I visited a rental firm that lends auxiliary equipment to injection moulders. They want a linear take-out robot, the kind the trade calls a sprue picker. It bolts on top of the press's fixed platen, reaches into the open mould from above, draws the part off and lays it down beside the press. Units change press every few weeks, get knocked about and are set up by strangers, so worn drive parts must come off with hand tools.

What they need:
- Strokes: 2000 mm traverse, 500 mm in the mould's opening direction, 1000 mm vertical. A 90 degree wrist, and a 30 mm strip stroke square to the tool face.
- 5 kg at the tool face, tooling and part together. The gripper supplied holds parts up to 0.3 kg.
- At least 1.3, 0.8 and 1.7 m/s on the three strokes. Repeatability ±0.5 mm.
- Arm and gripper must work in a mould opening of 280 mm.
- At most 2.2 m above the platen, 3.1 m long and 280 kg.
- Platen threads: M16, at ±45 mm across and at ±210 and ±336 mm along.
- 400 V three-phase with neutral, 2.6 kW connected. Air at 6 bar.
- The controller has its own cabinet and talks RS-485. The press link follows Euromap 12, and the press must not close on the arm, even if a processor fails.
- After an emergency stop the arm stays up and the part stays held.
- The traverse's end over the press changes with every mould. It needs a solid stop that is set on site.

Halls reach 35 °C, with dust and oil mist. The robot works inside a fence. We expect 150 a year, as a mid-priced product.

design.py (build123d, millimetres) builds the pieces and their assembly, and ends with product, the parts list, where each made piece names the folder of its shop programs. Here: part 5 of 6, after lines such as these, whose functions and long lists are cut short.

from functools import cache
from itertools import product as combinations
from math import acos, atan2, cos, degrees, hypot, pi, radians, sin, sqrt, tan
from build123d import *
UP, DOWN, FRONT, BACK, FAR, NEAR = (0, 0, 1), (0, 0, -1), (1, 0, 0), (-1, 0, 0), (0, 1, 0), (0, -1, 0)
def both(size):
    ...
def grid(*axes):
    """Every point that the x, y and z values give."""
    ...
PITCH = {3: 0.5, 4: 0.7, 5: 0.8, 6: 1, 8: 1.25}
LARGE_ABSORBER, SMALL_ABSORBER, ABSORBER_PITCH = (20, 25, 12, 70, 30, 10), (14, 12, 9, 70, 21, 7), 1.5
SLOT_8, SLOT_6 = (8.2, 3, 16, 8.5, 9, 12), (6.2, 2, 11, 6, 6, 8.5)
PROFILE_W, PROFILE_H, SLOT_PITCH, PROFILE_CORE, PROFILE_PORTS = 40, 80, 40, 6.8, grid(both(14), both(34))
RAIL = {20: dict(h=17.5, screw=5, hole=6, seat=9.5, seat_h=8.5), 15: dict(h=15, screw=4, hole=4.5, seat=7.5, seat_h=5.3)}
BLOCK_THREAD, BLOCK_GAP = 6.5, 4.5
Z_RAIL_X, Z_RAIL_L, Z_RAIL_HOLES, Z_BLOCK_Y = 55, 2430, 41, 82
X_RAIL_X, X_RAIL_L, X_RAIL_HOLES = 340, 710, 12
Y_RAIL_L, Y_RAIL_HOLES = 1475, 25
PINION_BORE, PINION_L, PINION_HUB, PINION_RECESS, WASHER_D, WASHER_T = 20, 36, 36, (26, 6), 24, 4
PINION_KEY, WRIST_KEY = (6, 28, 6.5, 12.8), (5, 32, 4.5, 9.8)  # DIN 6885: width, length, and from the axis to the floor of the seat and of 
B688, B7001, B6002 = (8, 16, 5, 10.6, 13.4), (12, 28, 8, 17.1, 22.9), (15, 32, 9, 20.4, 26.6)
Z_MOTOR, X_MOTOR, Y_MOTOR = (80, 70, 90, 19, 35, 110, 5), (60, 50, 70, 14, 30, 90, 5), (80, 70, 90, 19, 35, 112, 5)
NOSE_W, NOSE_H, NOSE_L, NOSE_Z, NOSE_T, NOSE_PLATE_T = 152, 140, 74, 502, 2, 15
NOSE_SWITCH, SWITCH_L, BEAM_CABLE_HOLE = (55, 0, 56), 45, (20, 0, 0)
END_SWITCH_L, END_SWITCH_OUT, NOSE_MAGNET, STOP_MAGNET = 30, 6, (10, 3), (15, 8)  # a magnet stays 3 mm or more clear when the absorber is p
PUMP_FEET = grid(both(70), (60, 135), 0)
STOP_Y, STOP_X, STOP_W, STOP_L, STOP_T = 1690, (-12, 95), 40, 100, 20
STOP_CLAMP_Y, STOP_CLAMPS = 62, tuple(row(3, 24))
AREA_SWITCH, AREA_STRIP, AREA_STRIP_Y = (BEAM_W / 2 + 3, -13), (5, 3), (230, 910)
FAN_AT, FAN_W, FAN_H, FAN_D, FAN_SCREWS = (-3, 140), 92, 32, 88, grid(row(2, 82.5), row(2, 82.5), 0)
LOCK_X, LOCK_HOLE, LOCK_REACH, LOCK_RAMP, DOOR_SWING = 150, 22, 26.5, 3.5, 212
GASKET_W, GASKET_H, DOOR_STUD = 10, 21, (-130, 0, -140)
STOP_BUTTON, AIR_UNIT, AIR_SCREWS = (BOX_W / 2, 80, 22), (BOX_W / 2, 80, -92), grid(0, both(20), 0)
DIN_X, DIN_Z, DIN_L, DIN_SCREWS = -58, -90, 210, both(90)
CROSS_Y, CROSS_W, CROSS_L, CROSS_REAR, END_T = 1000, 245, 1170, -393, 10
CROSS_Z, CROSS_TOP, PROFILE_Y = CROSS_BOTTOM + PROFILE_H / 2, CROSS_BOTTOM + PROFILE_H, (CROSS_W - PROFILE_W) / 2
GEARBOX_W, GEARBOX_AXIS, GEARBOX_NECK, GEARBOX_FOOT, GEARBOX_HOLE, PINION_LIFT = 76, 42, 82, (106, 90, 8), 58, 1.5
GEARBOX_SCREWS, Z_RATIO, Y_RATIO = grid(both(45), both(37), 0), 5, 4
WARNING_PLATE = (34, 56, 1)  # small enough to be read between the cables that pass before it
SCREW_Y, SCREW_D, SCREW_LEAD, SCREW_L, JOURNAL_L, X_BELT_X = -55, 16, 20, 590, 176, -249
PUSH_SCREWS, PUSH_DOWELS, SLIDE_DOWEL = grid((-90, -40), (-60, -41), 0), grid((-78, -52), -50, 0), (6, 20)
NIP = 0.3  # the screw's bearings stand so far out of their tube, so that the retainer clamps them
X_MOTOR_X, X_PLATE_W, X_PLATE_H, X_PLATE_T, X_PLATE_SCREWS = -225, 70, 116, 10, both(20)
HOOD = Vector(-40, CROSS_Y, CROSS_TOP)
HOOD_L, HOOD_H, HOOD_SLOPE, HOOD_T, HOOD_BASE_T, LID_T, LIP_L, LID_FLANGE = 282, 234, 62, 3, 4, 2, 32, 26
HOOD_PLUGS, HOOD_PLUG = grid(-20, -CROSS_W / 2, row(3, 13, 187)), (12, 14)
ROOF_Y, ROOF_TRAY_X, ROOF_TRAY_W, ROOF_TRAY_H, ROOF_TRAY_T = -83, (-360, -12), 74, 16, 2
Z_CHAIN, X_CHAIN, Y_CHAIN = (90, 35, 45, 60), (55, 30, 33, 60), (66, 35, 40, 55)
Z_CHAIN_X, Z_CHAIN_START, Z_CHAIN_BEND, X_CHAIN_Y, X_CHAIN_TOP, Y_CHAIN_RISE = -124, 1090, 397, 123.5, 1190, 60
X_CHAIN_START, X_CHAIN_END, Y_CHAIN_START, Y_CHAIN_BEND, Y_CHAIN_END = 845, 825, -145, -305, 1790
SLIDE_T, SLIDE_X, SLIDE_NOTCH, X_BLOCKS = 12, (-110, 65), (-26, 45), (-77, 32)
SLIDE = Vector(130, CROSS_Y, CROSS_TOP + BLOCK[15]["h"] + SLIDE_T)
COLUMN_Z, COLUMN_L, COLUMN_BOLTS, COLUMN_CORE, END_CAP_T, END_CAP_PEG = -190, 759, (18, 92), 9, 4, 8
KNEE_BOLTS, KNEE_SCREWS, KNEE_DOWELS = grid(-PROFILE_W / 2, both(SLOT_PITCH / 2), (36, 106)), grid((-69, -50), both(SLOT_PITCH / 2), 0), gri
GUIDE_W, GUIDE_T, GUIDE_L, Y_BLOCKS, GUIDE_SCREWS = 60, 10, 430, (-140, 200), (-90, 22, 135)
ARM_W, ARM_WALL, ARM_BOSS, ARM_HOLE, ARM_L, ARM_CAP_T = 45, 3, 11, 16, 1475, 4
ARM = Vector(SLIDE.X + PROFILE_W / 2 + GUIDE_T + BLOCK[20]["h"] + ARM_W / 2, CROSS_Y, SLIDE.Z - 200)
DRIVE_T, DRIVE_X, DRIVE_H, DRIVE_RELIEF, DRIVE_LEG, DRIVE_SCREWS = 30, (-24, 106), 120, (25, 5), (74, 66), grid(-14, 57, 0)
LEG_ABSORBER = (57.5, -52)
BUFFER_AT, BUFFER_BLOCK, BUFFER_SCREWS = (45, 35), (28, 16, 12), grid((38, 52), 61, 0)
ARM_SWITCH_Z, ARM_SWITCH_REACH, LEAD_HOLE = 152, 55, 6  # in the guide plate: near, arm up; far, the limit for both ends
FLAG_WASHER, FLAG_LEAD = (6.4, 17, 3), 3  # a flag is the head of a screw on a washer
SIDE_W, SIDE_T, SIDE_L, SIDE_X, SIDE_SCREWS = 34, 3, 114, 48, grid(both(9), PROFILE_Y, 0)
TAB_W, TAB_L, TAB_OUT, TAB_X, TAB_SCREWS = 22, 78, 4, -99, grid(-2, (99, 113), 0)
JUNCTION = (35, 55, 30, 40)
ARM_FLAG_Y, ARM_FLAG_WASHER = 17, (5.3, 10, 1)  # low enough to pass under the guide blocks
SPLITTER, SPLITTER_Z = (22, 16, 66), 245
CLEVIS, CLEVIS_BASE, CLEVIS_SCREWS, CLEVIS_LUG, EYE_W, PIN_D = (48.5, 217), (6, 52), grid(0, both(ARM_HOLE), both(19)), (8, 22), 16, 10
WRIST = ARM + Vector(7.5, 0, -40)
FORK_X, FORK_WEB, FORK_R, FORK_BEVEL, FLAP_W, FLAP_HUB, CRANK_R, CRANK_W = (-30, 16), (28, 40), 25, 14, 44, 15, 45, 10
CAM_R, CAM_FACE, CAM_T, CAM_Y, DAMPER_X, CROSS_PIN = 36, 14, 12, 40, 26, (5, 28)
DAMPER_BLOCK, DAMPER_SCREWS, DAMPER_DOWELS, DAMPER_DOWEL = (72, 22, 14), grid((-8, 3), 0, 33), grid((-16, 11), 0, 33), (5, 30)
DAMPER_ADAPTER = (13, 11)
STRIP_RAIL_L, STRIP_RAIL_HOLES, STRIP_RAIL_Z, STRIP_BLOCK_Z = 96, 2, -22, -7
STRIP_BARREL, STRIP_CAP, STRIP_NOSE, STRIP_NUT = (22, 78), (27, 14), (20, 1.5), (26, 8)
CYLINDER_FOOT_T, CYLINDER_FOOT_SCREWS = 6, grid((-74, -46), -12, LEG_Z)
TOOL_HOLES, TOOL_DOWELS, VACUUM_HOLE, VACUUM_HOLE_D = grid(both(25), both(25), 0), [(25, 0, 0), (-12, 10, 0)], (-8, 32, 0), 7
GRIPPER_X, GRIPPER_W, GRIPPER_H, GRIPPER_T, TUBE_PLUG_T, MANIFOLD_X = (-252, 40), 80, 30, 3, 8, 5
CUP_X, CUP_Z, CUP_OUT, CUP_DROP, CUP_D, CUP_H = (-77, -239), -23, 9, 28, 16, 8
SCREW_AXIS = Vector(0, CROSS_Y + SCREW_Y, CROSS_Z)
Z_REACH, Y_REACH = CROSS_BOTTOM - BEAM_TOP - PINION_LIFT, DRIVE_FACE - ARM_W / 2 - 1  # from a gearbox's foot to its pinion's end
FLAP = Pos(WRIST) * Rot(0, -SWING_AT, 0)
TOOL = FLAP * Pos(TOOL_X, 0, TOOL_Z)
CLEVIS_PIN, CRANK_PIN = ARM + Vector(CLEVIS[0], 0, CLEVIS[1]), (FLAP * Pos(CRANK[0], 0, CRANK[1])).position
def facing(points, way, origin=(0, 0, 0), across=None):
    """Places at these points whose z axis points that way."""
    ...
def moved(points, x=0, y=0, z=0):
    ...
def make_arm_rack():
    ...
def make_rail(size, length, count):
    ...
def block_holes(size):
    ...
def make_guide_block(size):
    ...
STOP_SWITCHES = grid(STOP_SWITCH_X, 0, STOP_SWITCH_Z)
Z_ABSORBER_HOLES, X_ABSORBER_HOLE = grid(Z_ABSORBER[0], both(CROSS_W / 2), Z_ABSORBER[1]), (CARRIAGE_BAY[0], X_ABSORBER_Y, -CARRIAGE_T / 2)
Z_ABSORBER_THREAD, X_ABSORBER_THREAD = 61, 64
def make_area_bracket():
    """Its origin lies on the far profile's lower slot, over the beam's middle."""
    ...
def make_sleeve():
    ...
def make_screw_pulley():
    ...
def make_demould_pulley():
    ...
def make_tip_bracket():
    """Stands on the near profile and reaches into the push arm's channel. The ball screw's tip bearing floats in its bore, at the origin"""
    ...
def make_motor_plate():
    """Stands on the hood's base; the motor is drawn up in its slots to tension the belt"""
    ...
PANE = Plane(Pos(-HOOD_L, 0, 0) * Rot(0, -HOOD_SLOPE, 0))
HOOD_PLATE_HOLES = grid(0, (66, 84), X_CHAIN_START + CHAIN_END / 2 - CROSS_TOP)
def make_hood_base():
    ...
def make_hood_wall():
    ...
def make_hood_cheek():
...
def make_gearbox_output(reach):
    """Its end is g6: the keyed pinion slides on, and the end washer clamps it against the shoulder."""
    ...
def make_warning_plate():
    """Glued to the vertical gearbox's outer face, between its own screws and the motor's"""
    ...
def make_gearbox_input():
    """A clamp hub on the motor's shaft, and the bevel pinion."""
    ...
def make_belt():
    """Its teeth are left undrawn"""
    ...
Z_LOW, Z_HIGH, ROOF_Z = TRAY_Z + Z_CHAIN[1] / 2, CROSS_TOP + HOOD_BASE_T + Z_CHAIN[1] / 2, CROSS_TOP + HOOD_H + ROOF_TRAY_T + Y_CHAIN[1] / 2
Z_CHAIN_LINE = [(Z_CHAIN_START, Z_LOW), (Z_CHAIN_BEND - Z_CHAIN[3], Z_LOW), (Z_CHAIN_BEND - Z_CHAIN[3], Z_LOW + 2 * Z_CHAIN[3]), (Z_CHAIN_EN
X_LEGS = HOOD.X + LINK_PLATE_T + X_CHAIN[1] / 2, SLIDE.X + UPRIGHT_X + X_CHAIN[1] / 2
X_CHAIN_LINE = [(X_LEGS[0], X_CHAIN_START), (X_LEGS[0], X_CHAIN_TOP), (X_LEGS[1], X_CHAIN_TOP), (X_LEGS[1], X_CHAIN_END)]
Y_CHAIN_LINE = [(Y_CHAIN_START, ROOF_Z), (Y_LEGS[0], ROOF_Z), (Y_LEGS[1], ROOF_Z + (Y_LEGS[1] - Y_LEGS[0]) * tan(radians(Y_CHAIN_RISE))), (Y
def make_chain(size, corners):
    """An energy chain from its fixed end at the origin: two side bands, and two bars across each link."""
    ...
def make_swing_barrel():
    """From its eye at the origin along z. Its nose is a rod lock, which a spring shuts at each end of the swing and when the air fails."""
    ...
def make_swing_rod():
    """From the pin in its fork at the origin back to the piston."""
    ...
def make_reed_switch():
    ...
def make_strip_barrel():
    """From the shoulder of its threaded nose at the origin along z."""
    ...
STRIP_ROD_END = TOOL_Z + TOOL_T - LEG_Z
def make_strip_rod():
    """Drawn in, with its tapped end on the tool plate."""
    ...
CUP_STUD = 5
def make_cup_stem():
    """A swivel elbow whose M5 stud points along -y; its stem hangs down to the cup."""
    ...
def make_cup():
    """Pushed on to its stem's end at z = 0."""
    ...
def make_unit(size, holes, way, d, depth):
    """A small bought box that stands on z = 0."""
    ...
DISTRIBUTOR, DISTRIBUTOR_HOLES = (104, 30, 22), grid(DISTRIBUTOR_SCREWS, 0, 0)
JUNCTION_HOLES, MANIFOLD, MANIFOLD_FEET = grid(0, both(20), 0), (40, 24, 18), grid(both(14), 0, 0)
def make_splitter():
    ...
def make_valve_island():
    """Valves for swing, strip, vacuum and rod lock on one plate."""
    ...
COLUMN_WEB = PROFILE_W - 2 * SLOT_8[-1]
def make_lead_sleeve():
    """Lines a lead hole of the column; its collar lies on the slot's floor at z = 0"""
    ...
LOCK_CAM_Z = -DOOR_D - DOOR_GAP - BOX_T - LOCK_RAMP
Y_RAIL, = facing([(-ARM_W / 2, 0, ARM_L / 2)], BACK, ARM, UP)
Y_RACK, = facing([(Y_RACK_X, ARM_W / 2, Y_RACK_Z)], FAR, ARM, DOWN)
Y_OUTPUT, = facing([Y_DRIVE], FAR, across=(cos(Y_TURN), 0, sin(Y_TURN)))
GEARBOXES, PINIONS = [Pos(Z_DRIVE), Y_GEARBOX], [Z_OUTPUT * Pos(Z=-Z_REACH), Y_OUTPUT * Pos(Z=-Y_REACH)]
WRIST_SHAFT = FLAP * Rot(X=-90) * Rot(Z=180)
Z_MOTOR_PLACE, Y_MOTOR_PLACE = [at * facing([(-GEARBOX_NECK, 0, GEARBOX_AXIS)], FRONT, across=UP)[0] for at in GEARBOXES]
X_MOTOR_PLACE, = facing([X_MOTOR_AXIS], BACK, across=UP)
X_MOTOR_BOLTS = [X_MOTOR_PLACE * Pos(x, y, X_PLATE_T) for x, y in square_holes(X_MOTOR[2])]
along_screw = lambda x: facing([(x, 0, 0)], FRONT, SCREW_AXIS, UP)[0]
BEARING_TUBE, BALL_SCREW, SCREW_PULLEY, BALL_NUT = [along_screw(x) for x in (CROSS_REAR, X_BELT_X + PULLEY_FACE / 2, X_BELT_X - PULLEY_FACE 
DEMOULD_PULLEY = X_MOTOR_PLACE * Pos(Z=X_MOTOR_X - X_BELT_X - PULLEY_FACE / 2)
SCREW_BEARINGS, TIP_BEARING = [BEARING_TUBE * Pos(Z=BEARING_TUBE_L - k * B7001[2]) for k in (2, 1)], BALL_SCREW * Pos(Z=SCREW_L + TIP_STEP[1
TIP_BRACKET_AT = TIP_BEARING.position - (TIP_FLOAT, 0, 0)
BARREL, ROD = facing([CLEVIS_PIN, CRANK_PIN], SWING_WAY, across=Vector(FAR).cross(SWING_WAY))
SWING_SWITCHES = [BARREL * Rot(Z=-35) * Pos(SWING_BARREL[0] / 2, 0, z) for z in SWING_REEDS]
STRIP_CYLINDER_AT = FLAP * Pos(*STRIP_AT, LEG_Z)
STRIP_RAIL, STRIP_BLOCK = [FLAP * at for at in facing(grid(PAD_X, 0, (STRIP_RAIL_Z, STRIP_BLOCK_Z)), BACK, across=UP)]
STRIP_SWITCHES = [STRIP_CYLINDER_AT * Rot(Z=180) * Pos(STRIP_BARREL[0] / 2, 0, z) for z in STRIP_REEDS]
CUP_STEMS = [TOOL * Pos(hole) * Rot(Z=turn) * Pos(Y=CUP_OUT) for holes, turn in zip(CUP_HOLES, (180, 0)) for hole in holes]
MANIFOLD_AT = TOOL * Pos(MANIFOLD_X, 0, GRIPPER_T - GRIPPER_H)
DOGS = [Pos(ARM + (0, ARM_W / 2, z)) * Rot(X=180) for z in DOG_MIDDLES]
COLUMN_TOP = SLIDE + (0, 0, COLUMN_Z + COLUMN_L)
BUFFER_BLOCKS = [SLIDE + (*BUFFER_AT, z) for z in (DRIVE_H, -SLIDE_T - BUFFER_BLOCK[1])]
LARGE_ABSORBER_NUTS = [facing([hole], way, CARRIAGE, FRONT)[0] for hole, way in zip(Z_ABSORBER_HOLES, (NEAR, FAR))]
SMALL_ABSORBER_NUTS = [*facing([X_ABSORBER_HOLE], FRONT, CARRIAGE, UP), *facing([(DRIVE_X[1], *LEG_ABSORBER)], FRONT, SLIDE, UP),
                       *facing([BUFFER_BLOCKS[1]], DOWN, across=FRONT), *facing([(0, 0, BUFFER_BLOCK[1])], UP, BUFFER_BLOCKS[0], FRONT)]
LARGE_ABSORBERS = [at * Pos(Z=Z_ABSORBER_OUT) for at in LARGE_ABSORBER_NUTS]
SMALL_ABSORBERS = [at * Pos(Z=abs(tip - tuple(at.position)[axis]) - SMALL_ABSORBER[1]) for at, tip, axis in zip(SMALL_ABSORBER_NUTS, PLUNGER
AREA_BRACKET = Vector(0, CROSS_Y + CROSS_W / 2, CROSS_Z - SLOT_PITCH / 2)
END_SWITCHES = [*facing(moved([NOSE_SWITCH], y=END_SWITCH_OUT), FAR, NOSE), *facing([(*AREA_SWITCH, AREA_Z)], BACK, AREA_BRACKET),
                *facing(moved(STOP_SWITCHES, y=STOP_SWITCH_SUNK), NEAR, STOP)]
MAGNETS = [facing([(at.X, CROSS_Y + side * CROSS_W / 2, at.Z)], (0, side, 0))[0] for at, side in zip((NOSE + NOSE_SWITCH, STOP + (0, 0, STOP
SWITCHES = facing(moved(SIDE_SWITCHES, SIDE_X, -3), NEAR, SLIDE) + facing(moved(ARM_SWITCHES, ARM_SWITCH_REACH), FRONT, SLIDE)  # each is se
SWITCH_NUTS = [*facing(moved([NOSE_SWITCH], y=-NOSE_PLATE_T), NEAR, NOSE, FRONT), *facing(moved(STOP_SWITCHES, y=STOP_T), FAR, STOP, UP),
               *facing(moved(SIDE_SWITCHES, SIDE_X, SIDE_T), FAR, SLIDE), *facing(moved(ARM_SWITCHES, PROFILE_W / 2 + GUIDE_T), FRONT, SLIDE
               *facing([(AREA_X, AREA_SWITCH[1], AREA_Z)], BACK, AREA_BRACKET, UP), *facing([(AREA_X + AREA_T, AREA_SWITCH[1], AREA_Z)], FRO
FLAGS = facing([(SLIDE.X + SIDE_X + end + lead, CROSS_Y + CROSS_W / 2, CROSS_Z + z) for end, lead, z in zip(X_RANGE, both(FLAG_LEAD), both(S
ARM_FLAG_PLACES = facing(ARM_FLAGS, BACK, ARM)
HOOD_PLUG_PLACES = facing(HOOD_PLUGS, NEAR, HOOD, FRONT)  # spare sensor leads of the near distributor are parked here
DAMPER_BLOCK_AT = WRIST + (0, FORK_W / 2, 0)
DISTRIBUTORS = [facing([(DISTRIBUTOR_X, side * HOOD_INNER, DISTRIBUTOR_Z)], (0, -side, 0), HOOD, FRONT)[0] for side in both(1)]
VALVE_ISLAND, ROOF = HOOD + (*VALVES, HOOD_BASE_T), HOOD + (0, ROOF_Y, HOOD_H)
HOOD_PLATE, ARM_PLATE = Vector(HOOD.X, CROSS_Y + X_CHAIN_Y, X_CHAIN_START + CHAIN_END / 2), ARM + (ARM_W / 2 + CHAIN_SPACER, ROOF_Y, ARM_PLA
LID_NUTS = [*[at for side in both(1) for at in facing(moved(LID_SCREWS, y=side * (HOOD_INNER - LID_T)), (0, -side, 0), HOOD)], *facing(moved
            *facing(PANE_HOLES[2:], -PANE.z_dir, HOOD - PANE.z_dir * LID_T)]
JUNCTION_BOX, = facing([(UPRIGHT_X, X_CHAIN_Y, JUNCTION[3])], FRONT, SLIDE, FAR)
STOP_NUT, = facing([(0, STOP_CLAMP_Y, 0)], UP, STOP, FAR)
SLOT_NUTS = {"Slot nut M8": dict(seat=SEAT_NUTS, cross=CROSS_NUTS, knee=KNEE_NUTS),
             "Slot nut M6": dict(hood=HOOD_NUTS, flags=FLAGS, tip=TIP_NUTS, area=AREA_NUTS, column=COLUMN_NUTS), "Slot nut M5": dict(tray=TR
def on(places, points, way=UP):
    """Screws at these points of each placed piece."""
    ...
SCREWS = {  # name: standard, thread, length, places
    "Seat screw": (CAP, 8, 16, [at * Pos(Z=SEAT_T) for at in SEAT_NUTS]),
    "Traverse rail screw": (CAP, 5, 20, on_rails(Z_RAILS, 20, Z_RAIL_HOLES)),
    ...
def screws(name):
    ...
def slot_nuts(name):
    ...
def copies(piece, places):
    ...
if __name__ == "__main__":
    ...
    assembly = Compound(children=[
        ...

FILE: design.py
        SCREW_PULLEY * make_screw_pulley(),  # Screw pulley-1
        BEARING_TUBE * Pos(Z=-END_T - 1) * make_sleeve(),  # Sleeve-1
        *copies(make_nut(12, 18, 6), [BEARING_TUBE * Pos(Z=-END_T - 1 - 6 * k) for k in (1, 2)]),  # Screw lock nut
        Pos(BALL_NUT.position) * make_push_arm(),  # Push arm-1
        TIP_BEARING * make_inner_ring(B688),  # Tip bearing inner-1
        TIP_BEARING * make_outer_ring(B688),  # Tip bearing outer-1
        Pos(TIP_BRACKET_AT) * make_tip_bracket(),  # Tip bracket-1
        Pos(AREA_BRACKET) * make_area_bracket(),  # Area bracket-1
        Pos(HOOD) * make_hood_base(),  # Hood base-1
        Pos(HOOD) * make_hood_wall(),  # Hood wall-1
        Pos(HOOD) * make_hood_cheek(),  # Hood cheek-1
        *copies(make_hood_plug(), HOOD_PLUG_PLACES),  # Hood plug

        *copies(make_clinch_nut(5, 8.7), facing(moved(HOOD_PLATE_HOLES, -HOOD_T), BACK, HOOD)),  # Wall nut
        Pos(HOOD) * make_hood_lid(),  # Hood lid-1
        *copies(make_clinch_nut(4, 7.9), LID_NUTS),  # Lid nut
        Pos(HOOD) * PANE.location * make_hood_pane(),  # Hood pane-1
        Pos(X_MOTOR_X, SCREW_AXIS.Y, CROSS_TOP + HOOD_BASE_T) * make_motor_plate(),  # Motor plate-1
        X_MOTOR_PLACE * make_stator(X_MOTOR),  # Demould stator-1
        X_MOTOR_PLACE * make_rotor(X_MOTOR),  # Demould rotor-1
        X_MOTOR_PLACE * make_resolver(X_MOTOR),  # Demould resolver-1
        *copies(make_collar(5.3, 10, 1), X_MOTOR_BOLTS),  # Motor washer
        *copies(make_nut(5, 8, 4.7), [at * Pos(Z=1) for at in X_MOTOR_BOLTS]),  # Motor nut
        DEMOULD_PULLEY * make_demould_pulley(),  # Demould pulley-1
        along_screw(X_BELT_X) * make_belt(),  # Demould belt-1
        Pos(VALVE_ISLAND) * make_valve_island(),  # Valve island-1
        *copies(make_unit(DISTRIBUTOR, DISTRIBUTOR_HOLES, UP, 4, 10), DISTRIBUTORS),  # Distributor
        Pos(HOOD_PLATE) * make_hood_chain_plate(),  # Hood chain plate-1
        Pos(ROOF) * make_roof_tray(),  # Roof tray-1
        Pos(ROOF + (0, 0, ROOF_TRAY_T)) * make_hose_cover(),  # Hose cover-1
        Pos(Z_CHAIN_X, *Z_CHAIN_LINE[0]) * Plane.YZ.location * make_chain(Z_CHAIN, Z_CHAIN_LINE),  # Traverse chain-1
        Pos(X_LEGS[0], CROSS_Y + X_CHAIN_Y, X_CHAIN_START) * Plane.XZ.location * make_chain(X_CHAIN, X_CHAIN_LINE),  # Demould chain-1
        Pos(Y_CHAIN_START, CROSS_Y + ROOF_Y, ROOF_Z) * Plane.XZ.location * make_chain(Y_CHAIN, Y_CHAIN_LINE),  # Vertical chain-1
        *copies(make_guide_block(15), facing(grid(X_BLOCKS, both(PROFILE_Y), CROSS_TOP - SLIDE.Z), UP, SLIDE, FRONT) + [STRIP_BLOCK]),  # Small guide block
        Pos(SLIDE) * make_slide_plate(),  # Slide plate-1
        Pos(SLIDE) * make_slide_cheek(),  # Slide cheek-1
        Pos(SLIDE) * make_column_knee(),  # Column knee-1
        *copies(make_pin(*SLIDE_DOWEL), facing(PUSH_DOWELS, DOWN, SLIDE) + facing(moved(KNEE_DOWELS, z=-SLIDE_T), UP, SLIDE)),  # Slide dowel
        Pos(SLIDE + (0, 0, COLUMN_Z)) * make_column(),  # Column-1
        Pos(SLIDE + (PROFILE_W / 2, 0, 0)) * make_guide_plate(),  # Guide plate-1
        Pos(SLIDE) * make_drive_plate(),  # Drive plate-1
        Y_GEARBOX * make_gearbox_case(Y_REACH, 90),  # Vertical gearbox case-1
        Y_GEARBOX * Pos(Z=GEARBOX_AXIS + GEARBOX_W / 2 - 2) * make_warning_plate(),  # Warning plate-1
        Y_MOTOR_PLACE * make_gearbox_input(),  # Vertical gearbox input-1
        Y_OUTPUT * make_gearbox_output(Y_REACH),  # Vertical gearbox output-1
        Y_MOTOR_PLACE * make_stator(Y_MOTOR),  # Vertical stator-1
        Y_MOTOR_PLACE * make_rotor(Y_MOTOR),  # Vertical rotor-1
        Y_MOTOR_PLACE * make_brake(Y_MOTOR),  # Vertical brake-1
        Y_MOTOR_PLACE * make_resolver(Y_MOTOR),  # Vertical resolver-1
        *copies(make_buffer_block(), [Pos(at) for at in BUFFER_BLOCKS]),  # Buffer block
        Pos(COLUMN_TOP) * make_column_cap(),  # Column cap-1
        Pos(SLIDE) * make_side_plate(),  # Side plate-1
        *copies(make_lead_sleeve(), facing(moved(ARM_SWITCHES, -COLUMN_WEB / 2), BACK, SLIDE)),  # Lead sleeve
        Pos(SLIDE + (SIDE_X, 0, 0)) * make_side_piece(),  # Side piece-1
        Pos(SLIDE + (TAB_X, 0, 0)) * make_side_tab(),  # Side tab-1
        Pos(SLIDE) * make_chain_upright(),  # Chain upright-1
        JUNCTION_BOX * make_unit(JUNCTION[:3], JUNCTION_HOLES, UP, 4, 10),  # Junction box-1
        *copies(make_absorber(LARGE_ABSORBER), LARGE_ABSORBERS),  # Large absorber
        *copies(make_nut(LARGE_ABSORBER[0], *LARGE_ABSORBER[4:]), LARGE_ABSORBER_NUTS),  # Large absorber nut
        *copies(make_absorber(SMALL_ABSORBER), SMALL_ABSORBERS),  # Small absorber
        *copies(make_nut(SMALL_ABSORBER[0], *SMALL_ABSORBER[4:]), SMALL_ABSORBER_NUTS),  # Small absorber nut
        *copies(make_switch(END_SWITCH_L), END_SWITCHES),  # End switch
        MAGNETS[0] * make_magnet(*NOSE_MAGNET),  # Nose magnet-1
        MAGNETS[1] * make_magnet(*STOP_MAGNET),  # Stop magnet-1
        *copies(make_switch(SWITCH_L), SWITCHES),  # Switch
        *copies(make_collar(*FLAG_WASHER), FLAGS),  # Flag washer
        *copies(make_nut(8, 13, 4), SWITCH_NUTS),  # Switch nut
        Pos(ARM) * make_arm(),  # Arm-1
        Y_RAIL * make_rail(20, Y_RAIL_L, Y_RAIL_HOLES),  # Arm rail-1
        Y_RACK * make_arm_rack(),  # Arm rack-1
        Pos(ARM + (0, 0, ARM_L)) * make_arm_cap(),  # Arm cap-1
        *copies(make_stop_dog(), DOGS),  # Stop dog
        *copies(make_collar(*ARM_FLAG_WASHER), ARM_FLAG_PLACES),  # Arm flag washer
        Pos(ARM + (ARM_W / 2, 0, ARM_PLATE_Z)) * make_chain_spacer(),  # Chain spacer-1
        Pos(ARM_PLATE) * make_arm_chain_plate(),  # Arm chain plate-1
        Pos(ARM + (0, -ARM_W / 2, SPLITTER_Z)) * make_splitter(),  # Splitter-1
        Pos(ARM + (ARM_W / 2, 0, CLEVIS[1])) * make_cylinder_bracket(),  # Cylinder bracket-1
        Pos(WRIST) * make_fork(),  # Fork-1
        Pos(DAMPER_BLOCK_AT) * make_damper_block(),  # Damper block-1
        *copies(make_pin(*DAMPER_DOWEL), facing(moved(DAMPER_DOWELS, y=DAMPER_BLOCK[1]), NEAR, DAMPER_BLOCK_AT)),  # Damper dowel
        *copies(make_damper(), facing(moved(DAMPERS, z=CAM_FACE - FORK_WEB[1]), UP, DAMPER_BLOCK_AT)),  # Damper
        *copies(make_nut(10, 16, 5), facing(DAMPERS, UP, DAMPER_BLOCK_AT, FRONT)),  # Damper nut
        FLAP * make_flap(),  # Flap-1
        WRIST_SHAFT * make_wrist_shaft(),  # Wrist shaft-1
        WRIST_SHAFT * make_key(WRIST_KEY),  # Wrist key-1
        FLAP * Pos(Y=CAM_Y) * make_stop_cam(),  # Stop cam-1
        FLAP * Pos(0, CAM_Y + CAM_T / 2, -CROSS_PIN[1] / 2) * make_collar(CROSS_PIN[0] - 2, *CROSS_PIN),  # Cross pin-1
        BARREL * make_swing_barrel(),  # Swing barrel-1
        ROD * make_swing_rod(),  # Swing rod-1
        SWING_SWITCHES[0] * make_reed_switch(),  # Swing switch in-1
        SWING_SWITCHES[1] * make_reed_switch(),  # Swing switch out-1
        Pos(CLEVIS_PIN) * Rot(X=90) * Pos(Z=-16) * make_pin(PIN_D, 32),  # Clevis pin-1
        Pos(CRANK_PIN) * Rot(X=90) * Pos(Z=-10) * make_pin(PIN_D, 20),  # Crank pin-1
        STRIP_RAIL * make_rail(15, STRIP_RAIL_L, STRIP_RAIL_HOLES),  # Strip rail-1
        FLAP * make_cylinder_foot(),  # Cylinder foot-1
        STRIP_CYLINDER_AT * make_strip_barrel(),  # Strip barrel-1
        STRIP_CYLINDER_AT * Pos(Z=-CYLINDER_FOOT_T - STRIP_NUT[1]) * make_nut(STRIP_NOSE[0], *STRIP_NUT),  # Strip nut-1
        STRIP_CYLINDER_AT * make_strip_rod(),  # Strip rod-1
        STRIP_SWITCHES[0] * make_reed_switch(),  # Strip switch in-1
        STRIP_SWITCHES[1] * make_reed_switch(),  # Strip switch out-1
        TOOL * make_strip_slide(),  # Strip slide-1
        TOOL * make_tool_plate(),  # Tool plate-1
        *copies(make_pin(6, 12), on([TOOL], moved(TOOL_DOWELS, z=-GRIPPER_T))),  # Tool dowel
        TOOL * make_gripper_bar(),  # Gripper bar-1
        TOOL * facing([(GRIPPER_X[0], 0, -GRIPPER_H / 2)], BACK, across=FAR)[0] * make_tube_plug(),  # Tube plug-1
        *copies(make_cup_stem(), CUP_STEMS),  # Cup stem
        *copies(make_cup(), [at * Pos(Z=-CUP_DROP) for at in CUP_STEMS]),  # Suction cup
        MANIFOLD_AT * make_unit(MANIFOLD, MANIFOLD_FEET, UP, 4, 10),  # Manifold-1
        *copies(make_slot_nut(8), slot_nuts("Slot nut M8")),  # Slot nut M8
        STOP_NUT * make_slot_nut(8, holes=STOP_CLAMPS),  # Long slot nut-1
        *copies(make_slot_nut(6), slot_nuts("Slot nut M6")),  # Slot nut M6
        *copies(make_slot_nut(5, True), slot_nuts("Slot nut M5")),  # Slot nut M5
        *screws("Seat screw"),  # Seat screw
        *screws("Traverse rail screw"),  # Traverse rail screw
        *screws("Traverse rack screw"),  # Traverse rack screw
        *screws("Nose plate screw"),  # Nose plate screw
        *screws("Nose cover screw"),  # Nose cover screw
        *screws("End bracket screw"),  # End bracket screw
        *screws("Tray screw"),  # Tray screw
        *screws("Pump screw"),  # Pump screw
        *screws("Stop clamp screw"),  # Stop clamp screw
        *screws("Stop cover screw"),  # Stop cover screw
        *screws("Box screw"),  # Box screw
        *screws("Earth stud"),  # Earth stud
        *screws("Fan screw"),  # Fan screw
        *screws("Socket screw"),  # Socket screw
        *screws("Air unit screw"),  # Air unit screw
        *screws("Panel screw"),  # Panel screw
        *screws("Switchgear screw"),  # Switchgear screw
        *screws("Board screw"),  # Board screw
        *screws("Lock screw"),  # Lock screw
        *screws("Carriage block screw"),  # Carriage block screw
        *screws("Gearbox screw"),  # Gearbox screw
        *screws("Gear motor screw"),  # Gear motor screw
        *screws("End washer screw"),  # End washer screw
        *screws("Cross arm screw"),  # Cross arm screw
        *screws("Cross rail screw"),  # Cross rail screw
        *screws("Front plate screw"),  # Front plate screw
        *screws("Rear plate screw"),  # Rear plate screw
        *screws("Bearing tube screw"),  # Bearing tube screw
        *screws("Retainer screw"),  # Retainer screw
        *screws("Pulley set screw"),  # Pulley set screw
        *screws("Flag screw"),  # Flag screw
        *screws("Ball nut screw"),  # Ball nut screw
        *screws("Tip bracket screw"),  # Tip bracket screw
        *screws("Area bracket screw"),  # Area bracket screw
        *screws("Hood screw"),  # Hood screw
        *screws("Motor plate screw"),  # Motor plate screw
        *screws("Demould motor screw"),  # Demould motor screw
        *screws("Valve screw"),  # Valve screw
        *screws("Distributor screw"),  # Distributor screw
        *screws("Lid screw"),  # Lid screw
        *screws("Pane screw"),  # Pane screw
        *screws("Hose cover screw"),  # Hose cover screw
        *screws("Hood plate screw"),  # Hood plate screw
        *screws("Tray link screw"),  # Tray link screw
        *screws("Carriage link screw"),  # Carriage link screw
        *screws("Hood link screw"),  # Hood link screw
        *screws("Slide link screw"),  # Slide link screw
        *screws("Roof link screw"),  # Roof link screw
        *screws("Arm link screw"),  # Arm link screw
        *screws("Slide block screw"),  # Slide block screw
        *screws("Push arm screw"),  # Push arm screw
        *screws("Knee foot screw"),  # Knee foot screw
        *screws("Knee screw"),  # Knee screw
        *screws("Cheek foot screw"),  # Cheek foot screw
        *screws("Cheek screw"),  # Cheek screw
        *screws("Guide block screw"),  # Guide block screw
        *screws("Guide plate screw"),  # Guide plate screw
        *screws("Drive foot screw"),  # Drive foot screw
        *screws("Drive plate screw"),  # Drive plate screw
        *screws("Buffer block screw"),  # Buffer block screw
        *screws("Lower buffer screw"),  # Lower buffer screw
        *screws("Side plate screw"),  # Side plate screw
        *screws("Side piece screw"),  # Side piece screw
        *screws("Junction screw"),  # Junction screw
        *screws("Arm rail screw"),  # Arm rail screw
        *screws("Arm rack screw"),  # Arm rack screw
        *screws("Arm cap screw"),  # Arm cap screw
        *screws("Dog screw"),  # Dog screw
        *screws("Arm flag screw"),  # Arm flag screw
        *screws("Arm plate screw"),  # Arm plate screw
        *screws("Splitter screw"),  # Splitter screw
        *screws("Cylinder bracket screw"),  # Cylinder bracket screw
        *screws("Fork screw"),  # Fork screw
        *screws("Damper block screw"),  # Damper block screw
        *screws("Strip rail screw"),  # Strip rail screw
        *screws("Cylinder foot screw"),  # Cylinder foot screw
        *screws("Strip block screw"),  # Strip block screw
        *screws("Tool plate screw"),  # Tool plate screw
        *screws("Gripper screw"),  # Gripper screw
        *screws("Manifold screw"),  # Manifold screw
    ])

    # ------------------------------------------------------------ pieces

    def made(material, finish, *names):
        return {name: dict(folder=name.lower().replace(" ", "_"), material=material, finish=finish) for name in names}

    def bought(what, grams, finish, threads=(), material="steel"):
        return dict(bought=what, grams=grams, finish=finish, material=material, threads=list(threads))

    def thread(points, way, d, length, pitch=None, male=False):
        return [{"male": male, "d": d, "pitch": pitch or PITCH[d], "from": tuple(p), "to": tuple(Vector(p) + Vector(way) * length)} for p in points]

    BLUE, STEEL, ALUMINIUM, DARK, BLACK, GREY = "#1e8ae6 paint", "steel", "aluminium", "blackened steel", "black plastic", "light grey plastic"
    ZERO = [(0, 0, 0)]
    Z_SERVO, X_SERVO = "AC servo motor 400 V 750 W 2.4 Nm 3000 rpm with resolver, 80 flange", "AC servo motor 400 V 400 W 1.27 Nm 3000 rpm with resolver, 60 flange"
    Y_SERVO = "AC servo motor 400 V 1 kW 3.2 Nm 3000 rpm with resolver and 24 V 4.5 Nm spring-applied brake, 80 flange"
    GEARBOX, VERTICAL_GEARBOX = [f"sealed bevel gearbox {ratio}:1, 25 Nm, with clamp hub and taper roller output bearings" for ratio in (Z_RATIO, Y_RATIO)]
    SCREW_SET, SCREW_BEARING = "rolled ball screw 16 x 20 with flanged nut, ends machined", "sealed angular contact ball bearing 7001, of a matched pair, preloaded back to back"
    SWING_CYLINDER = "round air cylinder 32 x 66, 6 bar, with rear eye, rod fork, spring-applied 900 N rod lock, flow restrictors and two reed switches"
    STRIP_CYLINDER = "round air cylinder 20 x 30, 6 bar, with tapped rod, flow restrictors and two reed switches"
    CUP_SET = f"flat suction cup {CUP_D} mm on a swivel elbow stem with M5 stud"
    AIR_SET, STOP_SET, LOCK_SET = "air filter regulator G1/4 with shut-off, 24 V 2 W dump valve and gauge", "emergency stop button 22 mm, 2 NC, with guard collar", "quarter-turn cabinet lock 22 mm"
    slot_nut = lambda d, slot, grams: bought(f"slot nut M{d} for {slot[0]:.0f} mm slot", grams, "zinc steel", thread([(0, 0, -slot[1])], DOWN, d, slot[3] - slot[1] - 0.5))
    guide_block = lambda size, grams: bought(f"ball guide block HGH{size}CA with wipers", grams, STEEL, thread(block_holes(size), DOWN, RAIL[size]["screw"], BLOCK_THREAD))
    energy_chain = lambda size, grams: bought(f"energy chain {size[0]} x {size[1]}, radius {size[3]}, with end links and tie combs", grams, BLACK, material="PA6-GF30")
    absorber = lambda size, joules, grams: bought(f"hydraulic shock absorber M{size[0]} x {ABSORBER_PITCH}, stroke {size[1]} mm, {joules} J in an emergency stop, its body the end stop", grams, DARK,
                                                  thread(ZERO, DOWN, size[0], size[3], ABSORBER_PITCH, male=True))
    gearbox = lambda name, what, reach: {f"{name} case": bought(what, 1500, ALUMINIUM, thread(GEARBOX_MOTOR_HOLES, FRONT, Z_MOTOR[6], 12), ALUMINIUM), f"{name} input": bought(what, 200, STEEL),
                                         f"{name} output": bought(what, 600, STEEL, thread([(0, 0, PINION_RECESS[1] + NIP - reach)], UP, 6, 16))}

    pieces = {
        **made("mild steel S235", BLUE, "Foot", "Post", "Web", "Gusset", "Pedestal head", "Support", "Support cap", "Seat strip", "End bracket", "Box floor", "Back ring", "Hinge lug",
               "Hood base", "Hood wall", "Hood cheek", "Side piece", "Side tab", "Chain upright", "Chain tray", "Roof tray"),
        **made("steel DC01", BLUE, "Nose cover", "Nose cheek", "Box shell", "Box side", "Box back", "Back panel", "Box frame", "Door", "Hood lid"),
        **made("mild steel S235", STEEL, "Traverse slot bar", "Rack slot bar"),
        **made("mild steel S235", "zinc steel", "Cross slot bar", "Retainer", "Hood chain plate", "Arm chain plate", "Cylinder foot"),
        **made("mild steel S235", DARK, "Area bracket"),
        **made("steel C45", DARK, "Stop cam"),
        **made("case-hardening steel 16MnCr5", DARK, "Pinion"),
        **made("steel C45", STEEL, "Traverse rack", "Arm rack", "Wrist shaft"),
        **made("free-cutting steel 11SMnPb30", "zinc steel", "End washer", "Spacer ring", "Sleeve"),
        **made("aluminium 6063-T6", ALUMINIUM, "Beam", "Cross profile", "Column", "Arm", "Gripper bar"),
        **made("aluminium 6061-T6", ALUMINIUM, "Carriage plate", "Front plate", "Rear plate", "Screw pulley", "Demould pulley", "Motor plate", "Mounting panel",
               "Tip bracket", "Slide plate", "Push arm", "Column knee", "Slide cheek", "Guide plate", "Drive plate", "Buffer block", "Side plate", "Arm cap", "Stop dog",
               "Chain spacer", "Fork", "Flap", "Damper block", "Strip slide", "Tool plate"),
        **made("aluminium 6061-T6", BLUE, "Nose plate", "Stop base", "Cylinder bracket"),
        **made("aluminium 6061-T6", "black paint", "Bearing tube"),
        **made("aluminium 5052-H32", BLUE, "Stop cover", "Stop cheek"),
        **made("PA12", BLACK, "Hose cover"),
        **made("PC", "clear", "Hood pane"),
        **made("FR4", "green plastic", "IO board"),
        "Traverse rail": bought(f"ball guide rail HGR20 x {Z_RAIL_L}", 5370, "#55565a paint"),
        "Arm rail": bought(f"ball guide rail HGR20 x {Y_RAIL_L}", 3260, STEEL),
        "Cross rail": bought(f"ball guide rail HGR15 x {X_RAIL_L}", 1030, STEEL),
        "Strip rail": bought(f"ball guide rail HGR15 x {STRIP_RAIL_L}", 139, STEEL),
        "Large guide block": guide_block(20, 300),
        "Small guide block": guide_block(15, 180),
        "Traverse stator": bought(Z_SERVO, 2000, "black paint"),
        "Traverse rotor": bought(Z_SERVO, 700, STEEL),
        "Traverse resolver": bought(Z_SERVO, 250, "black paint"),
        "Demould stator": bought(X_SERVO, 900, "black paint"),
        "Demould rotor": bought(X_SERVO, 300, STEEL),
        "Demould resolver": bought(X_SERVO, 150, "black paint"),
        "Vertical stator": bought(Y_SERVO, 2200, ALUMINIUM),
        "Vertical rotor": bought(Y_SERVO, 850, STEEL),
        "Vertical brake": bought(Y_SERVO, 650, ALUMINIUM),
        "Vertical resolver": bought(Y_SERVO, 250, "dark grey paint"),
        **gearbox("Gearbox", GEARBOX, Z_REACH),
        **gearbox("Vertical gearbox", VERTICAL_GEARBOX, Y_REACH),
        "Screw bearing inner": bought(SCREW_BEARING, 7, STEEL),
        "Screw bearing outer": bought(SCREW_BEARING, 16, STEEL),
        "Ball screw": bought(SCREW_SET, 1000, STEEL, thread([(0, 0, -JOURNAL_L)], UP, B7001[0], 18, 1, male=True)),
        "Ball nut": bought(SCREW_SET, 220, STEEL),
        "Demould belt": bought("toothed belt HTD 370-5M-12", 16, "black rubber", material="rubber"),
        "Traverse chain": energy_chain(Z_CHAIN, 1500),
        "Demould chain": energy_chain(X_CHAIN, 450),
        "Vertical chain": energy_chain(Y_CHAIN, 1150),
        "Swing barrel": bought(SWING_CYLINDER, 520, "stainless steel"),
        "Swing rod": bought(SWING_CYLINDER, 190, "chrome"),
        "Strip barrel": bought(STRIP_CYLINDER, 150, "stainless steel", thread(ZERO, DOWN, STRIP_NOSE[0], CYLINDER_FOOT_T + STRIP_NUT[1], STRIP_NOSE[1], male=True)),
        "Strip rod": bought(STRIP_CYLINDER, 50, "chrome", thread([(0, 0, STRIP_ROD_END)], UP, 5, 12)),
        "Strip nut": bought(f"cylinder nose nut M{STRIP_NOSE[0]} x {STRIP_NOSE[1]}", 17, DARK, thread(ZERO, UP, STRIP_NOSE[0], STRIP_NUT[1], STRIP_NOSE[1])),
        **{f"Swing switch {end}": bought(SWING_CYLINDER, 4, BLACK, material="PA6") for end in ("in", "out")},
        **{f"Strip switch {end}": bought(STRIP_CYLINDER, 4, BLACK, material="PA6") for end in ("in", "out")},
        "Damper": bought("hydraulic shock absorber M10 x 1, stroke 8 mm, 10 J a stroke, with a side-load adapter for 25 degrees as the end stop", 30, DARK,
                         thread(moved(ZERO, z=DAMPER_ADAPTER[1]), UP, 10, 55 - DAMPER_ADAPTER[1], 1, male=True)),
        "Large absorber": absorber(LARGE_ABSORBER, 150, 150),
        "Small absorber": absorber(SMALL_ABSORBER, 60, 65),
        "Area strip": bought(f"magnetic strip {AREA_STRIP[0]} x {AREA_STRIP[1]}, self-adhesive", 38, "dark grey rubber", material="rubber"),
        "Hood plug": bought("sensor socket M8 x 1 with angled plug", 8, "nickel", thread(ZERO, DOWN, 8, 8, 1, male=True), "brass"),
        "Stop plug": bought("sensor socket M12 x 1 with angled plug", 24, "nickel", thread(ZERO, DOWN, 12, 10, 1, male=True), "brass"),
        "Switch": bought("inductive switch M8 x 1, 24 V PNP, flush, range 3 mm on any metal", 12, "nickel", thread(ZERO, DOWN, 8, SWITCH_L, 1, male=True), "brass"),
        "End switch": bought("magnetic proximity switch M8 x 1, short, 24 V PNP, range 30 mm on a 10 x 3 magnet and 50 on a 15 x 8", 9, "nickel", thread(ZERO, DOWN, 8, END_SWITCH_L, 1, male=True), "brass"),
        "Cup stem": bought(CUP_SET, 20, "nickel", thread([(0, -CUP_OUT, 0)], NEAR, 5, CUP_STUD, male=True), "brass"),
        "Suction cup": bought(CUP_SET, 1, "light grey rubber", material="rubber"),
        "Tube plug": bought(f"end plug for rectangular tube {GRIPPER_W} x {GRIPPER_H} x {GRIPPER_T}", 25, BLACK, material="PA6"),
        "Lead sleeve": bought(f"barbed sleeve grommet for a {LEAD_HOLE} mm hole and a 3 mm cable", 0.5, "black rubber", material="rubber"),
        "Column cap": bought(f"end cap for profile {PROFILE_W} x {PROFILE_H}", 14, BLACK, material="PA6"),
        "Manifold": bought("vacuum manifold, one inlet and four outlets", 40, ALUMINIUM, thread(MANIFOLD_FEET, UP, 4, 10), ALUMINIUM),
        "Splitter": bought("sensor splitter, 4 x M8", 40, "yellow plastic", material="PA6"),
        "Junction box": bought("sensor junction box, 4 x M8", 70, GREY, thread(JUNCTION_HOLES, UP, 4, 10), "PA6"),
        "Distributor": bought("sensor and valve distributor, 8 x M8, 24 V", 120, BLACK, thread(DISTRIBUTOR_HOLES, UP, 4, 10), "PA6"),
        "Valve island": bought("valve island with four 24 V 1 W solenoid valves, the vacuum's held open to the pump by a spring, and pressure and vacuum switches", 750, ALUMINIUM, material=ALUMINIUM),
        "Vacuum pump": bought("dry rotary vane vacuum pump 10 m3/h, 400 V 370 W with thermal cut-out", 15000, BLUE, thread(PUMP_FEET, UP, 6, 12), ALUMINIUM),
        "Air unit": bought(AIR_SET, 600, "dark grey paint", thread(AIR_SCREWS, FRONT, 5, 12), ALUMINIUM),
        "Air knob": bought(AIR_SET, 60, BLACK, material="PA6"),
        "Stop button collar": bought(STOP_SET, 90, "yellow plastic", thread([(0, 0, 0)], DOWN, 22, 14, 1.5, male=True), "PA6"),
        "Stop button head": bought(STOP_SET, 15, "red plastic", material="PA6"),
        "Lock body": bought(LOCK_SET, 45, BLUE, thread(ZERO, DOWN, LOCK_HOLE, 16, 1.5, male=True), "zinc"),
        "Lock insert": bought(LOCK_SET, 22, "chrome", thread([(0, 0, LOCK_CAM_Z - 2.8)], UP, 5, 11.8), "zinc"),
        "Lock cam": bought("lock cam 36 mm with run-up cone", 16, "zinc steel"),
        "Panel nut": bought("panel nut M22 x 1.5", 8, "zinc steel", thread(ZERO, UP, 22, 5, 1.5)),
        "Door gasket": bought(f"EPDM foam door gasket {GASKET_W} x {GASKET_H}, self-adhesive", 45, "dark grey foam", material="foam"),
        "Supply socket": bought("panel socket Han 6B, 400 V 16 A, keyed", 160, "grey paint", material=ALUMINIUM),
        "Machine socket": bought("panel socket Han 32A for the controller's cable (RS-485, guard circuit, mould area free contact), keyed", 260, "grey paint", material=ALUMINIUM),
        "Servo amplifier": bought("servo amplifier 3 x 400 V, 3 A rated, 9 A peak, with DC link terminals, chopper, quick stop, two-channel safe torque off, resolver input and brake output", 1300, "dark grey paint", material=ALUMINIUM),
        "Line filter": bought("line filter 3 x 400 V and neutral, 10 A", 700, "zinc steel"),
        "Braking resistor": bought("braking resistor 120 ohm 150 W with thermal switch", 300, ALUMINIUM, material=ALUMINIUM),
        "DIN rail": bought(f"DIN rail 35 x 7.5 x {DIN_L}", 70, "zinc steel"),
        "Breaker": bought("circuit breaker 3-pole and neutral C10, three modules wide, with rail clip", 360, GREY, material="PA6"),
        "Contactor": bought("contactor 3-pole 12 A, 24 V coil, mirror contact, with rail clip", 480, GREY, material="PA6"),
        "Safety relay": bought("two-channel safety relay 24 V, three instant and four delayed contacts, with rail clip", 300, "yellow plastic", material="PA6"),
        "Power supply": bought("power supply 230 V to 24 V 5 A, with rail clip", 440, GREY, material="PA6"),
        "Terminal row": bought("terminal block 2.5 mm2, six ways and earth, with rail clip", 120, GREY, material="PA6"),
        "Fan": bought(f"filter fan {FAN_W} x {FAN_W} x {FAN_H}, 24 V 7 W, 130 m3/h blowing free", 190, BLACK, material="PA6"),

        "Outlet mat": bought("filter mat G3, 5 mm, with a self-adhesive rim", 2, "white foam", material="foam"),
        "Cable bush": bought("barbed cable grommet for a 12 mm hole and a 4 mm cable", 1, "black rubber", material="rubber"),
        "Earth lug": bought("serrated ring terminal M4 for the earth wires", 2, "nickel", material="copper"),
        "Toothed washer": bought("toothed lock washer DIN 6798 A 6.4", 0.4, "zinc steel"),
        "Warning plate": bought(f"self-adhesive warning plate {WARNING_PLATE[1]} x {WARNING_PLATE[0]}: ARM FALLS. Lower it on to its stop or prop it before you take off motor or gearbox", 2.3, "yellow plastic", material="PC"),
        "Flag washer": bought("thick washer DIN 7349 6.4", 4.6, "zinc steel"),
        "Key": bought(f"parallel key DIN 6885 A {PINION_KEY[0]} x {PINION_KEY[0]} x {PINION_KEY[1]}", 7.5, STEEL),
        "Wrist key": bought(f"parallel key DIN 6885 A {WRIST_KEY[0]} x {WRIST_KEY[0]} x {WRIST_KEY[1]}", 6, STEEL),
        "Cross pin": bought(f"coiled spring pin ISO 8750 {CROSS_PIN[0]} x {CROSS_PIN[1]}", 2.8, DARK),
        "Slot nut M8": slot_nut(8, SLOT_8, 11),
        "Long slot nut": bought("long slot nut 3 x M8 for 8 mm slot", 38, "zinc steel", thread(grid(STOP_CLAMPS, 0, -SLOT_8[1]), DOWN, 8, SLOT_8[3] - SLOT_8[1] - 0.5)),
        "Slot nut M6": slot_nut(6, SLOT_8, 12),
        "Slot nut M5": slot_nut(5, SLOT_6, 6),
        **{name: {"bought": what} for name, what in {
            "Tip bearing inner": "BEARING 688", "Tip bearing outer": "BEARING 688", "Bearing inner": "BEARING 6002", "Bearing outer": "BEARING 6002",
            "Screw lock nut": "ISO4035 M12x1", "Switch nut": "ISO4035 M8x1", "Damper nut": "ISO4035 M10x1", "Stop plug nut": "ISO4035 M12x1", "Link nut": "ISO4032 M4", "Hinge washer": "ISO7089 M5",
            "Lid nut": "CLINCH M4", "Wall nut": "CLINCH M5", "Door stud": "STUD M4x10", "Door stud nut": "ISO4032 M4", "Nose magnet": "MAGNET 10x3", "Stop magnet": "MAGNET 15x8", "Damper dowel": "ISO2338 5x30",
            "Hinge pin": "ISO2338 5x10", "Slide dowel": "ISO2338 6x20", "Clevis pin": "ISO2338 10x32", "Crank pin": "ISO2338 10x20", "Tool dowel": "ISO2338 6x12",
            "Panel standoff": "STANDOFF M5x15", "Board standoff": "STANDOFF M3x12", "Gland": "GLAND M16", "Arm flag washer": "ISO7089 M5",
            "Motor washer": "ISO7089 M5", "Motor nut": "ISO4032 M5", "Large absorber nut": "ISO4035 M20x1.5", "Small absorber nut": "ISO4035 M14x1.5"}.items()},
        **{name: {"bought": f"{kind} M{d}x{length}"} for name, (kind, d, length, _) in SCREWS.items()},
    }
    pieces["Damper block"]["threads"] = thread(DAMPERS, DOWN, 10, DAMPER_BLOCK[2], 1)
    pieces["Side piece"]["threads"] = thread(SIDE_SWITCHES, FAR, 8, SIDE_T, 1)
    pieces["Guide plate"]["threads"] = thread(ARM_SWITCHES, FRONT, 8, GUIDE_T, 1)
    pieces["Stop base"]["threads"] = thread(STOP_SWITCHES, FAR, 8, STOP_T, 1)
    pieces["Nose plate"]["threads"] = thread([NOSE_SWITCH], NEAR, 8, NOSE_PLATE_T, 1)
    pieces["Hood wall"]["threads"] = thread(HOOD_PLUGS, FAR, 8, HOOD_T, 1)
    small_thread = lambda point, way, length: thread([point], way, SMALL_ABSORBER[0], length, ABSORBER_PITCH)
    pieces["Carriage plate"]["threads"] = small_thread(X_ABSORBER_HOLE, BACK, X_ABSORBER_THREAD) + [
        one for hole, way in zip(Z_ABSORBER_HOLES, (FAR, NEAR)) for one in thread([hole], way, LARGE_ABSORBER[0], Z_ABSORBER_THREAD, ABSORBER_PITCH)]
    pieces["Drive plate"]["threads"] = small_thread((DRIVE_X[1], *LEG_ABSORBER), BACK, DRIVE_X[1] - DRIVE_LEG[0])
    pieces["Buffer block"]["threads"] = small_thread((0, 0, 0), UP, BUFFER_BLOCK[1])

    # ------------------------------------------------------------ order of assembly

    def named(*items):
        """A name alone is a piece's only copy or all copies of a screw; (name, first, last) is a run of copies."""
        runs = [(item, 1, len(SCREWS[item][3]) if item in SCREWS else 1) if isinstance(item, str) else (*item, item[-1])[:3] for item in items]
        return [f"{name}-{k}" for name, first, last in runs for k in range(first, last + 1)]

    def put(way, travel, *items):
        return [{"put": named(*items), "from": tuple(way), "travel": travel}]

    def each(way, travel, *items):
        return [{"put": [name], "from": tuple(way), "travel": travel} for name in named(*items)]

    def first(*items):
        return [{"put": named(*items)}]

    def along(path, *items):
        return [{"put": named(*items), "path": [tuple(move) for move in path]}]

    def wound(name):
        """A belt is hung on its first pulley while that shaft's end is free, and an energy chain is rolled out into its place"""
        return [{"put": named(name), "in_place": "wound"}]

    def driven(*items):
        """Screws go in along their own axes."""
        steps = {}
        for copy in named(*items):
            name, k = copy.rsplit("-", 1)
            way = tuple(round(v, 4) + 0 for v in Plane(SCREWS[name][3][int(k) - 1]).z_dir)
            steps.setdefault((name, way), {"put": [], "from": way, "travel": SCREWS[name][2] + 30})["put"].append(copy)
        return list(steps.values())

    def group(name, way, travel, *steps):
        return [{"group": name, "steps": sum(steps, [])}, {"put": ["@" + name], **({"from": tuple(way), "travel": travel} if travel else {"path": way})}]

    def nuts(*uses):
        """The runs of slot nuts that have these uses."""
        runs = []
        for name, groups in SLOT_NUTS.items():
            last = 0
            for use, places in groups.items():
                runs += [(name, last + 1, last + len(places))] * (use in uses)
                last += len(places)
        return runs

    def gear_motor(k, gearbox, *motor):
        """A gearbox with its pinion and its motor."""
        shaft, back, run = Plane(PINIONS[k - 1]), -Plane((Z_MOTOR_PLACE, Y_MOTOR_PLACE)[k - 1]).z_dir, (4 * k - 3, 4 * k)
        return sum([first(gearbox + " case", gearbox + " input", gearbox + " output"), put(shaft.x_dir, 70, ("Key", k)), put(-shaft.z_dir, 50, ("Pinion", k)),
                    put(-shaft.z_dir, 30, ("End washer", k)), driven(("End washer screw", k)), put(back, 60, *motor), driven(("Gear motor screw", *run))], [])

    def absorber_in(name, k, way):
        return put(way, 100, (name, k)) + put(way, 80, (name + " nut", k))

    def bearing(name, k, way):
        return put(way, 60, (name + " inner", k), (name + " outer", k))

    TOOL_UP, TOOL_FRONT = Plane(FLAP).z_dir, Plane(FLAP).x_dir
    order = sum([
        first("Foot"), put(UP, 50, ("Post", 1, 2)), put(UP, 320, "Web", ("Gusset", 1, 2)), put(UP, 50, "Pedestal head"), put(UP, 50, "Support"),
        put(NEAR, 50, ("Support cap", 1)), put(FAR, 50, ("Support cap", 2)), put(UP, 50, ("Seat strip", 1, 2)),
        group("beam", UP, 100, first("Beam"), put(NEAR, 2500, ("Traverse slot bar", 1, 2), "Rack slot bar", *nuts("seat", "tray")), put(FRONT, 30, "Area strip")),
        driven("Seat screw"), put(UP, 50, ("Traverse rail", 1, 2)), driven("Traverse rail screw"), put(UP, 50, "Traverse rack"), driven("Traverse rack screw"),
        put(NEAR, 1200, ("Large guide block", 1, 4)),
        group("carriage plate", UP, 50, first("Carriage plate"), absorber_in("Large absorber", 1, NEAR), absorber_in("Large absorber", 2, FAR), absorber_in("Small absorber", 1, FRONT)),
        driven("Carriage block screw"), group("traverse drive", UP, 100, gear_motor(1, "Gearbox", "Traverse stator", "Traverse rotor", "Traverse resolver")),
        driven(("Gearbox screw", 1, 4)), put(UP, 120, ("Cross profile", 1, 2)), put(BACK, 520, *nuts("cross", "hood")), driven("Cross arm screw"),
        put(FRONT, 820, ("Cross slot bar", 1, 2), *nuts("flags", "tip", "area")), put(FAR, 20, ("Flag washer", 1, 2)), driven("Flag screw"),
        group("area switch", FAR, 60, first("Area bracket"), put(FRONT, 60, ("End switch", 2)), put(BACK, 30, ("Switch nut", 8)), put(FRONT, 40, ("Switch nut", 9))), driven("Area bracket screw"),
        put(NEAR, 20, "Nose magnet"), put(FAR, 20, "Stop magnet"), put(UP, 50, ("Cross rail", 1, 2)), driven("Cross rail screw"),
        put(FRONT, 800, ("Small guide block", 1, 4)),
        group("screw drive", BACK, 800, first("Ball screw", "Ball nut"), put(FRONT, 600, "Push arm"), driven("Ball nut screw"), bearing("Tip bearing", 1, FRONT),
              put(BACK, 200, "Screw pulley"), driven(("Pulley set screw", 1)), wound("Demould belt"),
              group("bearing tube", BACK, 200, first("Bearing tube"), bearing("Screw bearing", 1, FRONT), bearing("Screw bearing", 2, FRONT), put(FRONT, 30, ("Retainer", 1)),
                    driven(("Retainer screw", 1, 3)), put(BACK, 30, "Rear plate"), driven("Bearing tube screw")),
              put(BACK, 140, "Sleeve"), each(BACK, 30, ("Screw lock nut", 1, 2))),
        driven("Rear plate screw"), put(FRONT, 40, "Tip bracket"), driven("Tip bracket screw"), put(FRONT, 30, "Front plate"), driven("Front plate screw"),
        group("hood", UP, 120, first("Hood base"), put(UP, 100, "Hood wall"), put(FAR, 30, "Hood cheek"), put(BACK, 20, ("Wall nut", 1, 2)), put(NEAR, 20, ("Hood plug", 1, 3)),
              put(UP, 260, "Motor plate"), driven("Motor plate screw")),
        driven("Hood screw"),
        group("demould motor", [(35, 0, 0), (0, 0, 220)], None, first("Demould stator", "Demould rotor", "Demould resolver"), put(BACK, 40, "Demould pulley"), driven(("Pulley set screw", 2))),
        *[along([(32, 0, 0), (0, 20 * side, 0), (0, 0, 220)], *[("Demould motor screw", k) for k in pair]) for side, pair in ((-1, (1, 3)), (1, (2, 4)))],
        put(BACK, 40, ("Motor washer", 1, 4)), put(BACK, 40, ("Motor nut", 1, 4)),
        put(UP, 260, "Valve island"), driven("Valve screw"), put(UP, 180, ("Distributor", 1, 2)), driven("Distributor screw"),
        group("slide", UP, 260, first("Slide plate"), put(UP, 30, "Column knee"), driven("Knee foot screw"), put(DOWN, 30, ("Slide dowel", 3, 4)),
              put(UP, 30, "Slide cheek"), group("drive plate", UP, 100, first("Drive plate"), absorber_in("Small absorber", 2, FRONT)), driven("Cheek foot screw", "Drive foot screw"),
              group("column", FRONT, 160, first("Column"), put(UP, 720, *nuts("column", "knee")), put(UP, 30, "Column cap"), put(NEAR, 30, "Side plate"), driven("Side plate screw"),
                    put(BACK, 40, ("Lead sleeve", 1, 2)),
                    group("guide plate", FRONT, 40, first("Guide plate"), put(FRONT, 60, ("Switch", 3, 4)), put(FRONT, 40, ("Switch nut", 6, 7)),
                          put(FRONT, 30, ("Large guide block", 5, 6)), driven("Guide block screw")), driven("Guide plate screw")),
              driven("Knee screw", "Cheek screw", "Drive plate screw"), put(FAR, 60, ("Buffer block", 1)), driven("Buffer block screw"), absorber_in("Small absorber", 4, UP),
              put(DOWN, 30, ("Buffer block", 2)), driven("Lower buffer screw"), absorber_in("Small absorber", 3, DOWN)),
        driven("Slide block screw", "Push arm screw"), put(UP, 30, ("Slide dowel", 1, 2)),
        group("arm", DOWN, 1500, first("Arm"), put(BACK, 30, "Arm rail"), driven("Arm rail screw"), put(FAR, 30, "Arm rack"), driven("Arm rack screw"), put(UP, 30, "Arm cap"), driven("Arm cap screw"),
              put(FAR, 30, ("Stop dog", 1)), driven(("Dog screw", 1, 4)), put(BACK, 20, ("Arm flag washer", 1, 3)), driven("Arm flag screw")),
        put(NEAR, 60, "Splitter"), put(FAR, 60, ("Stop dog", 2)), driven(("Dog screw", 5, 8), "Splitter screw"),
        put(FAR, 50, "Side piece", "Side tab"), put(UP, 30, "Chain upright"), driven("Side piece screw"),
        group("demould chain", UP, 100, first("Demould chain"), put(BACK, 30, "Hood chain plate"), driven("Hood link screw"), put(FRONT, 15, ("Link nut", 3, 4))),
        driven("Hood plate screw", "Slide link screw"),
        group("vertical drive", FAR, 120, gear_motor(2, "Vertical gearbox", "Vertical stator", "Vertical rotor", "Vertical brake", "Vertical resolver"), put(FAR, 20, "Warning plate")), driven(("Gearbox screw", 5, 8)),
        put(FAR, 60, ("Switch", 1, 2)), put(FAR, 50, ("Switch nut", 4, 5)),
        put(FAR, 70, "Junction box"), driven("Junction screw"),
        put(DOWN, 40, "Fork"), driven("Fork screw"),
        group("flap", DOWN, 80, first("Flap"), put(-TOOL_FRONT, 30, "Strip rail"), driven("Strip rail screw"), put(TOOL_UP, 80, ("Small guide block", 5)),
              group("strip cylinder", NEAR, 60, first("Cylinder foot"), put(TOOL_UP, 40, "Strip barrel", "Strip rod", "Strip switch in", "Strip switch out"), put(-TOOL_UP, 30, "Strip nut")),
              driven("Cylinder foot screw"),
              group("tool plate", -TOOL_FRONT, 90, first("Tool plate"), put(-TOOL_UP, 30, ("Tool dowel", 1, 2)), put(TOOL_UP, 30, "Strip slide"), driven(("Tool plate screw", 1, 2))),
              driven("Strip block screw", ("Tool plate screw", 3))),
        group("wrist shaft", FAR, 100, first("Wrist shaft"), put(NEAR, 80, ("Bearing inner", 2), ("Bearing outer", 2)), put(NEAR, 80, ("Spacer ring", 2)), put(-TOOL_FRONT, 20, "Wrist key")),
        put(NEAR, 40, ("Spacer ring", 1)), bearing("Bearing", 1, NEAR), put(NEAR, 30, ("End washer", 3)), driven(("End washer screw", 3)),
        put(NEAR, 30, ("Retainer", 2)), put(FAR, 40, ("Retainer", 3)), driven(("Retainer screw", 4, 9)), put(FAR, 40, "Stop cam"), put(-TOOL_UP, 80, "Cross pin"),
        group("dampers", FAR, 40, first("Damper block"), put(DOWN, 50, ("Damper", 1, 2)), put(UP, 50, ("Damper nut", 1, 2))), driven("Damper block screw"), put(FAR, 40, ("Damper dowel", 1, 2)),
        put(FRONT, 40, "Cylinder bracket"), driven("Cylinder bracket screw"), put(FRONT, 80, "Swing barrel", "Swing rod", "Swing switch in", "Swing switch out"),
        put(NEAR, 40, "Clevis pin", "Crank pin"),
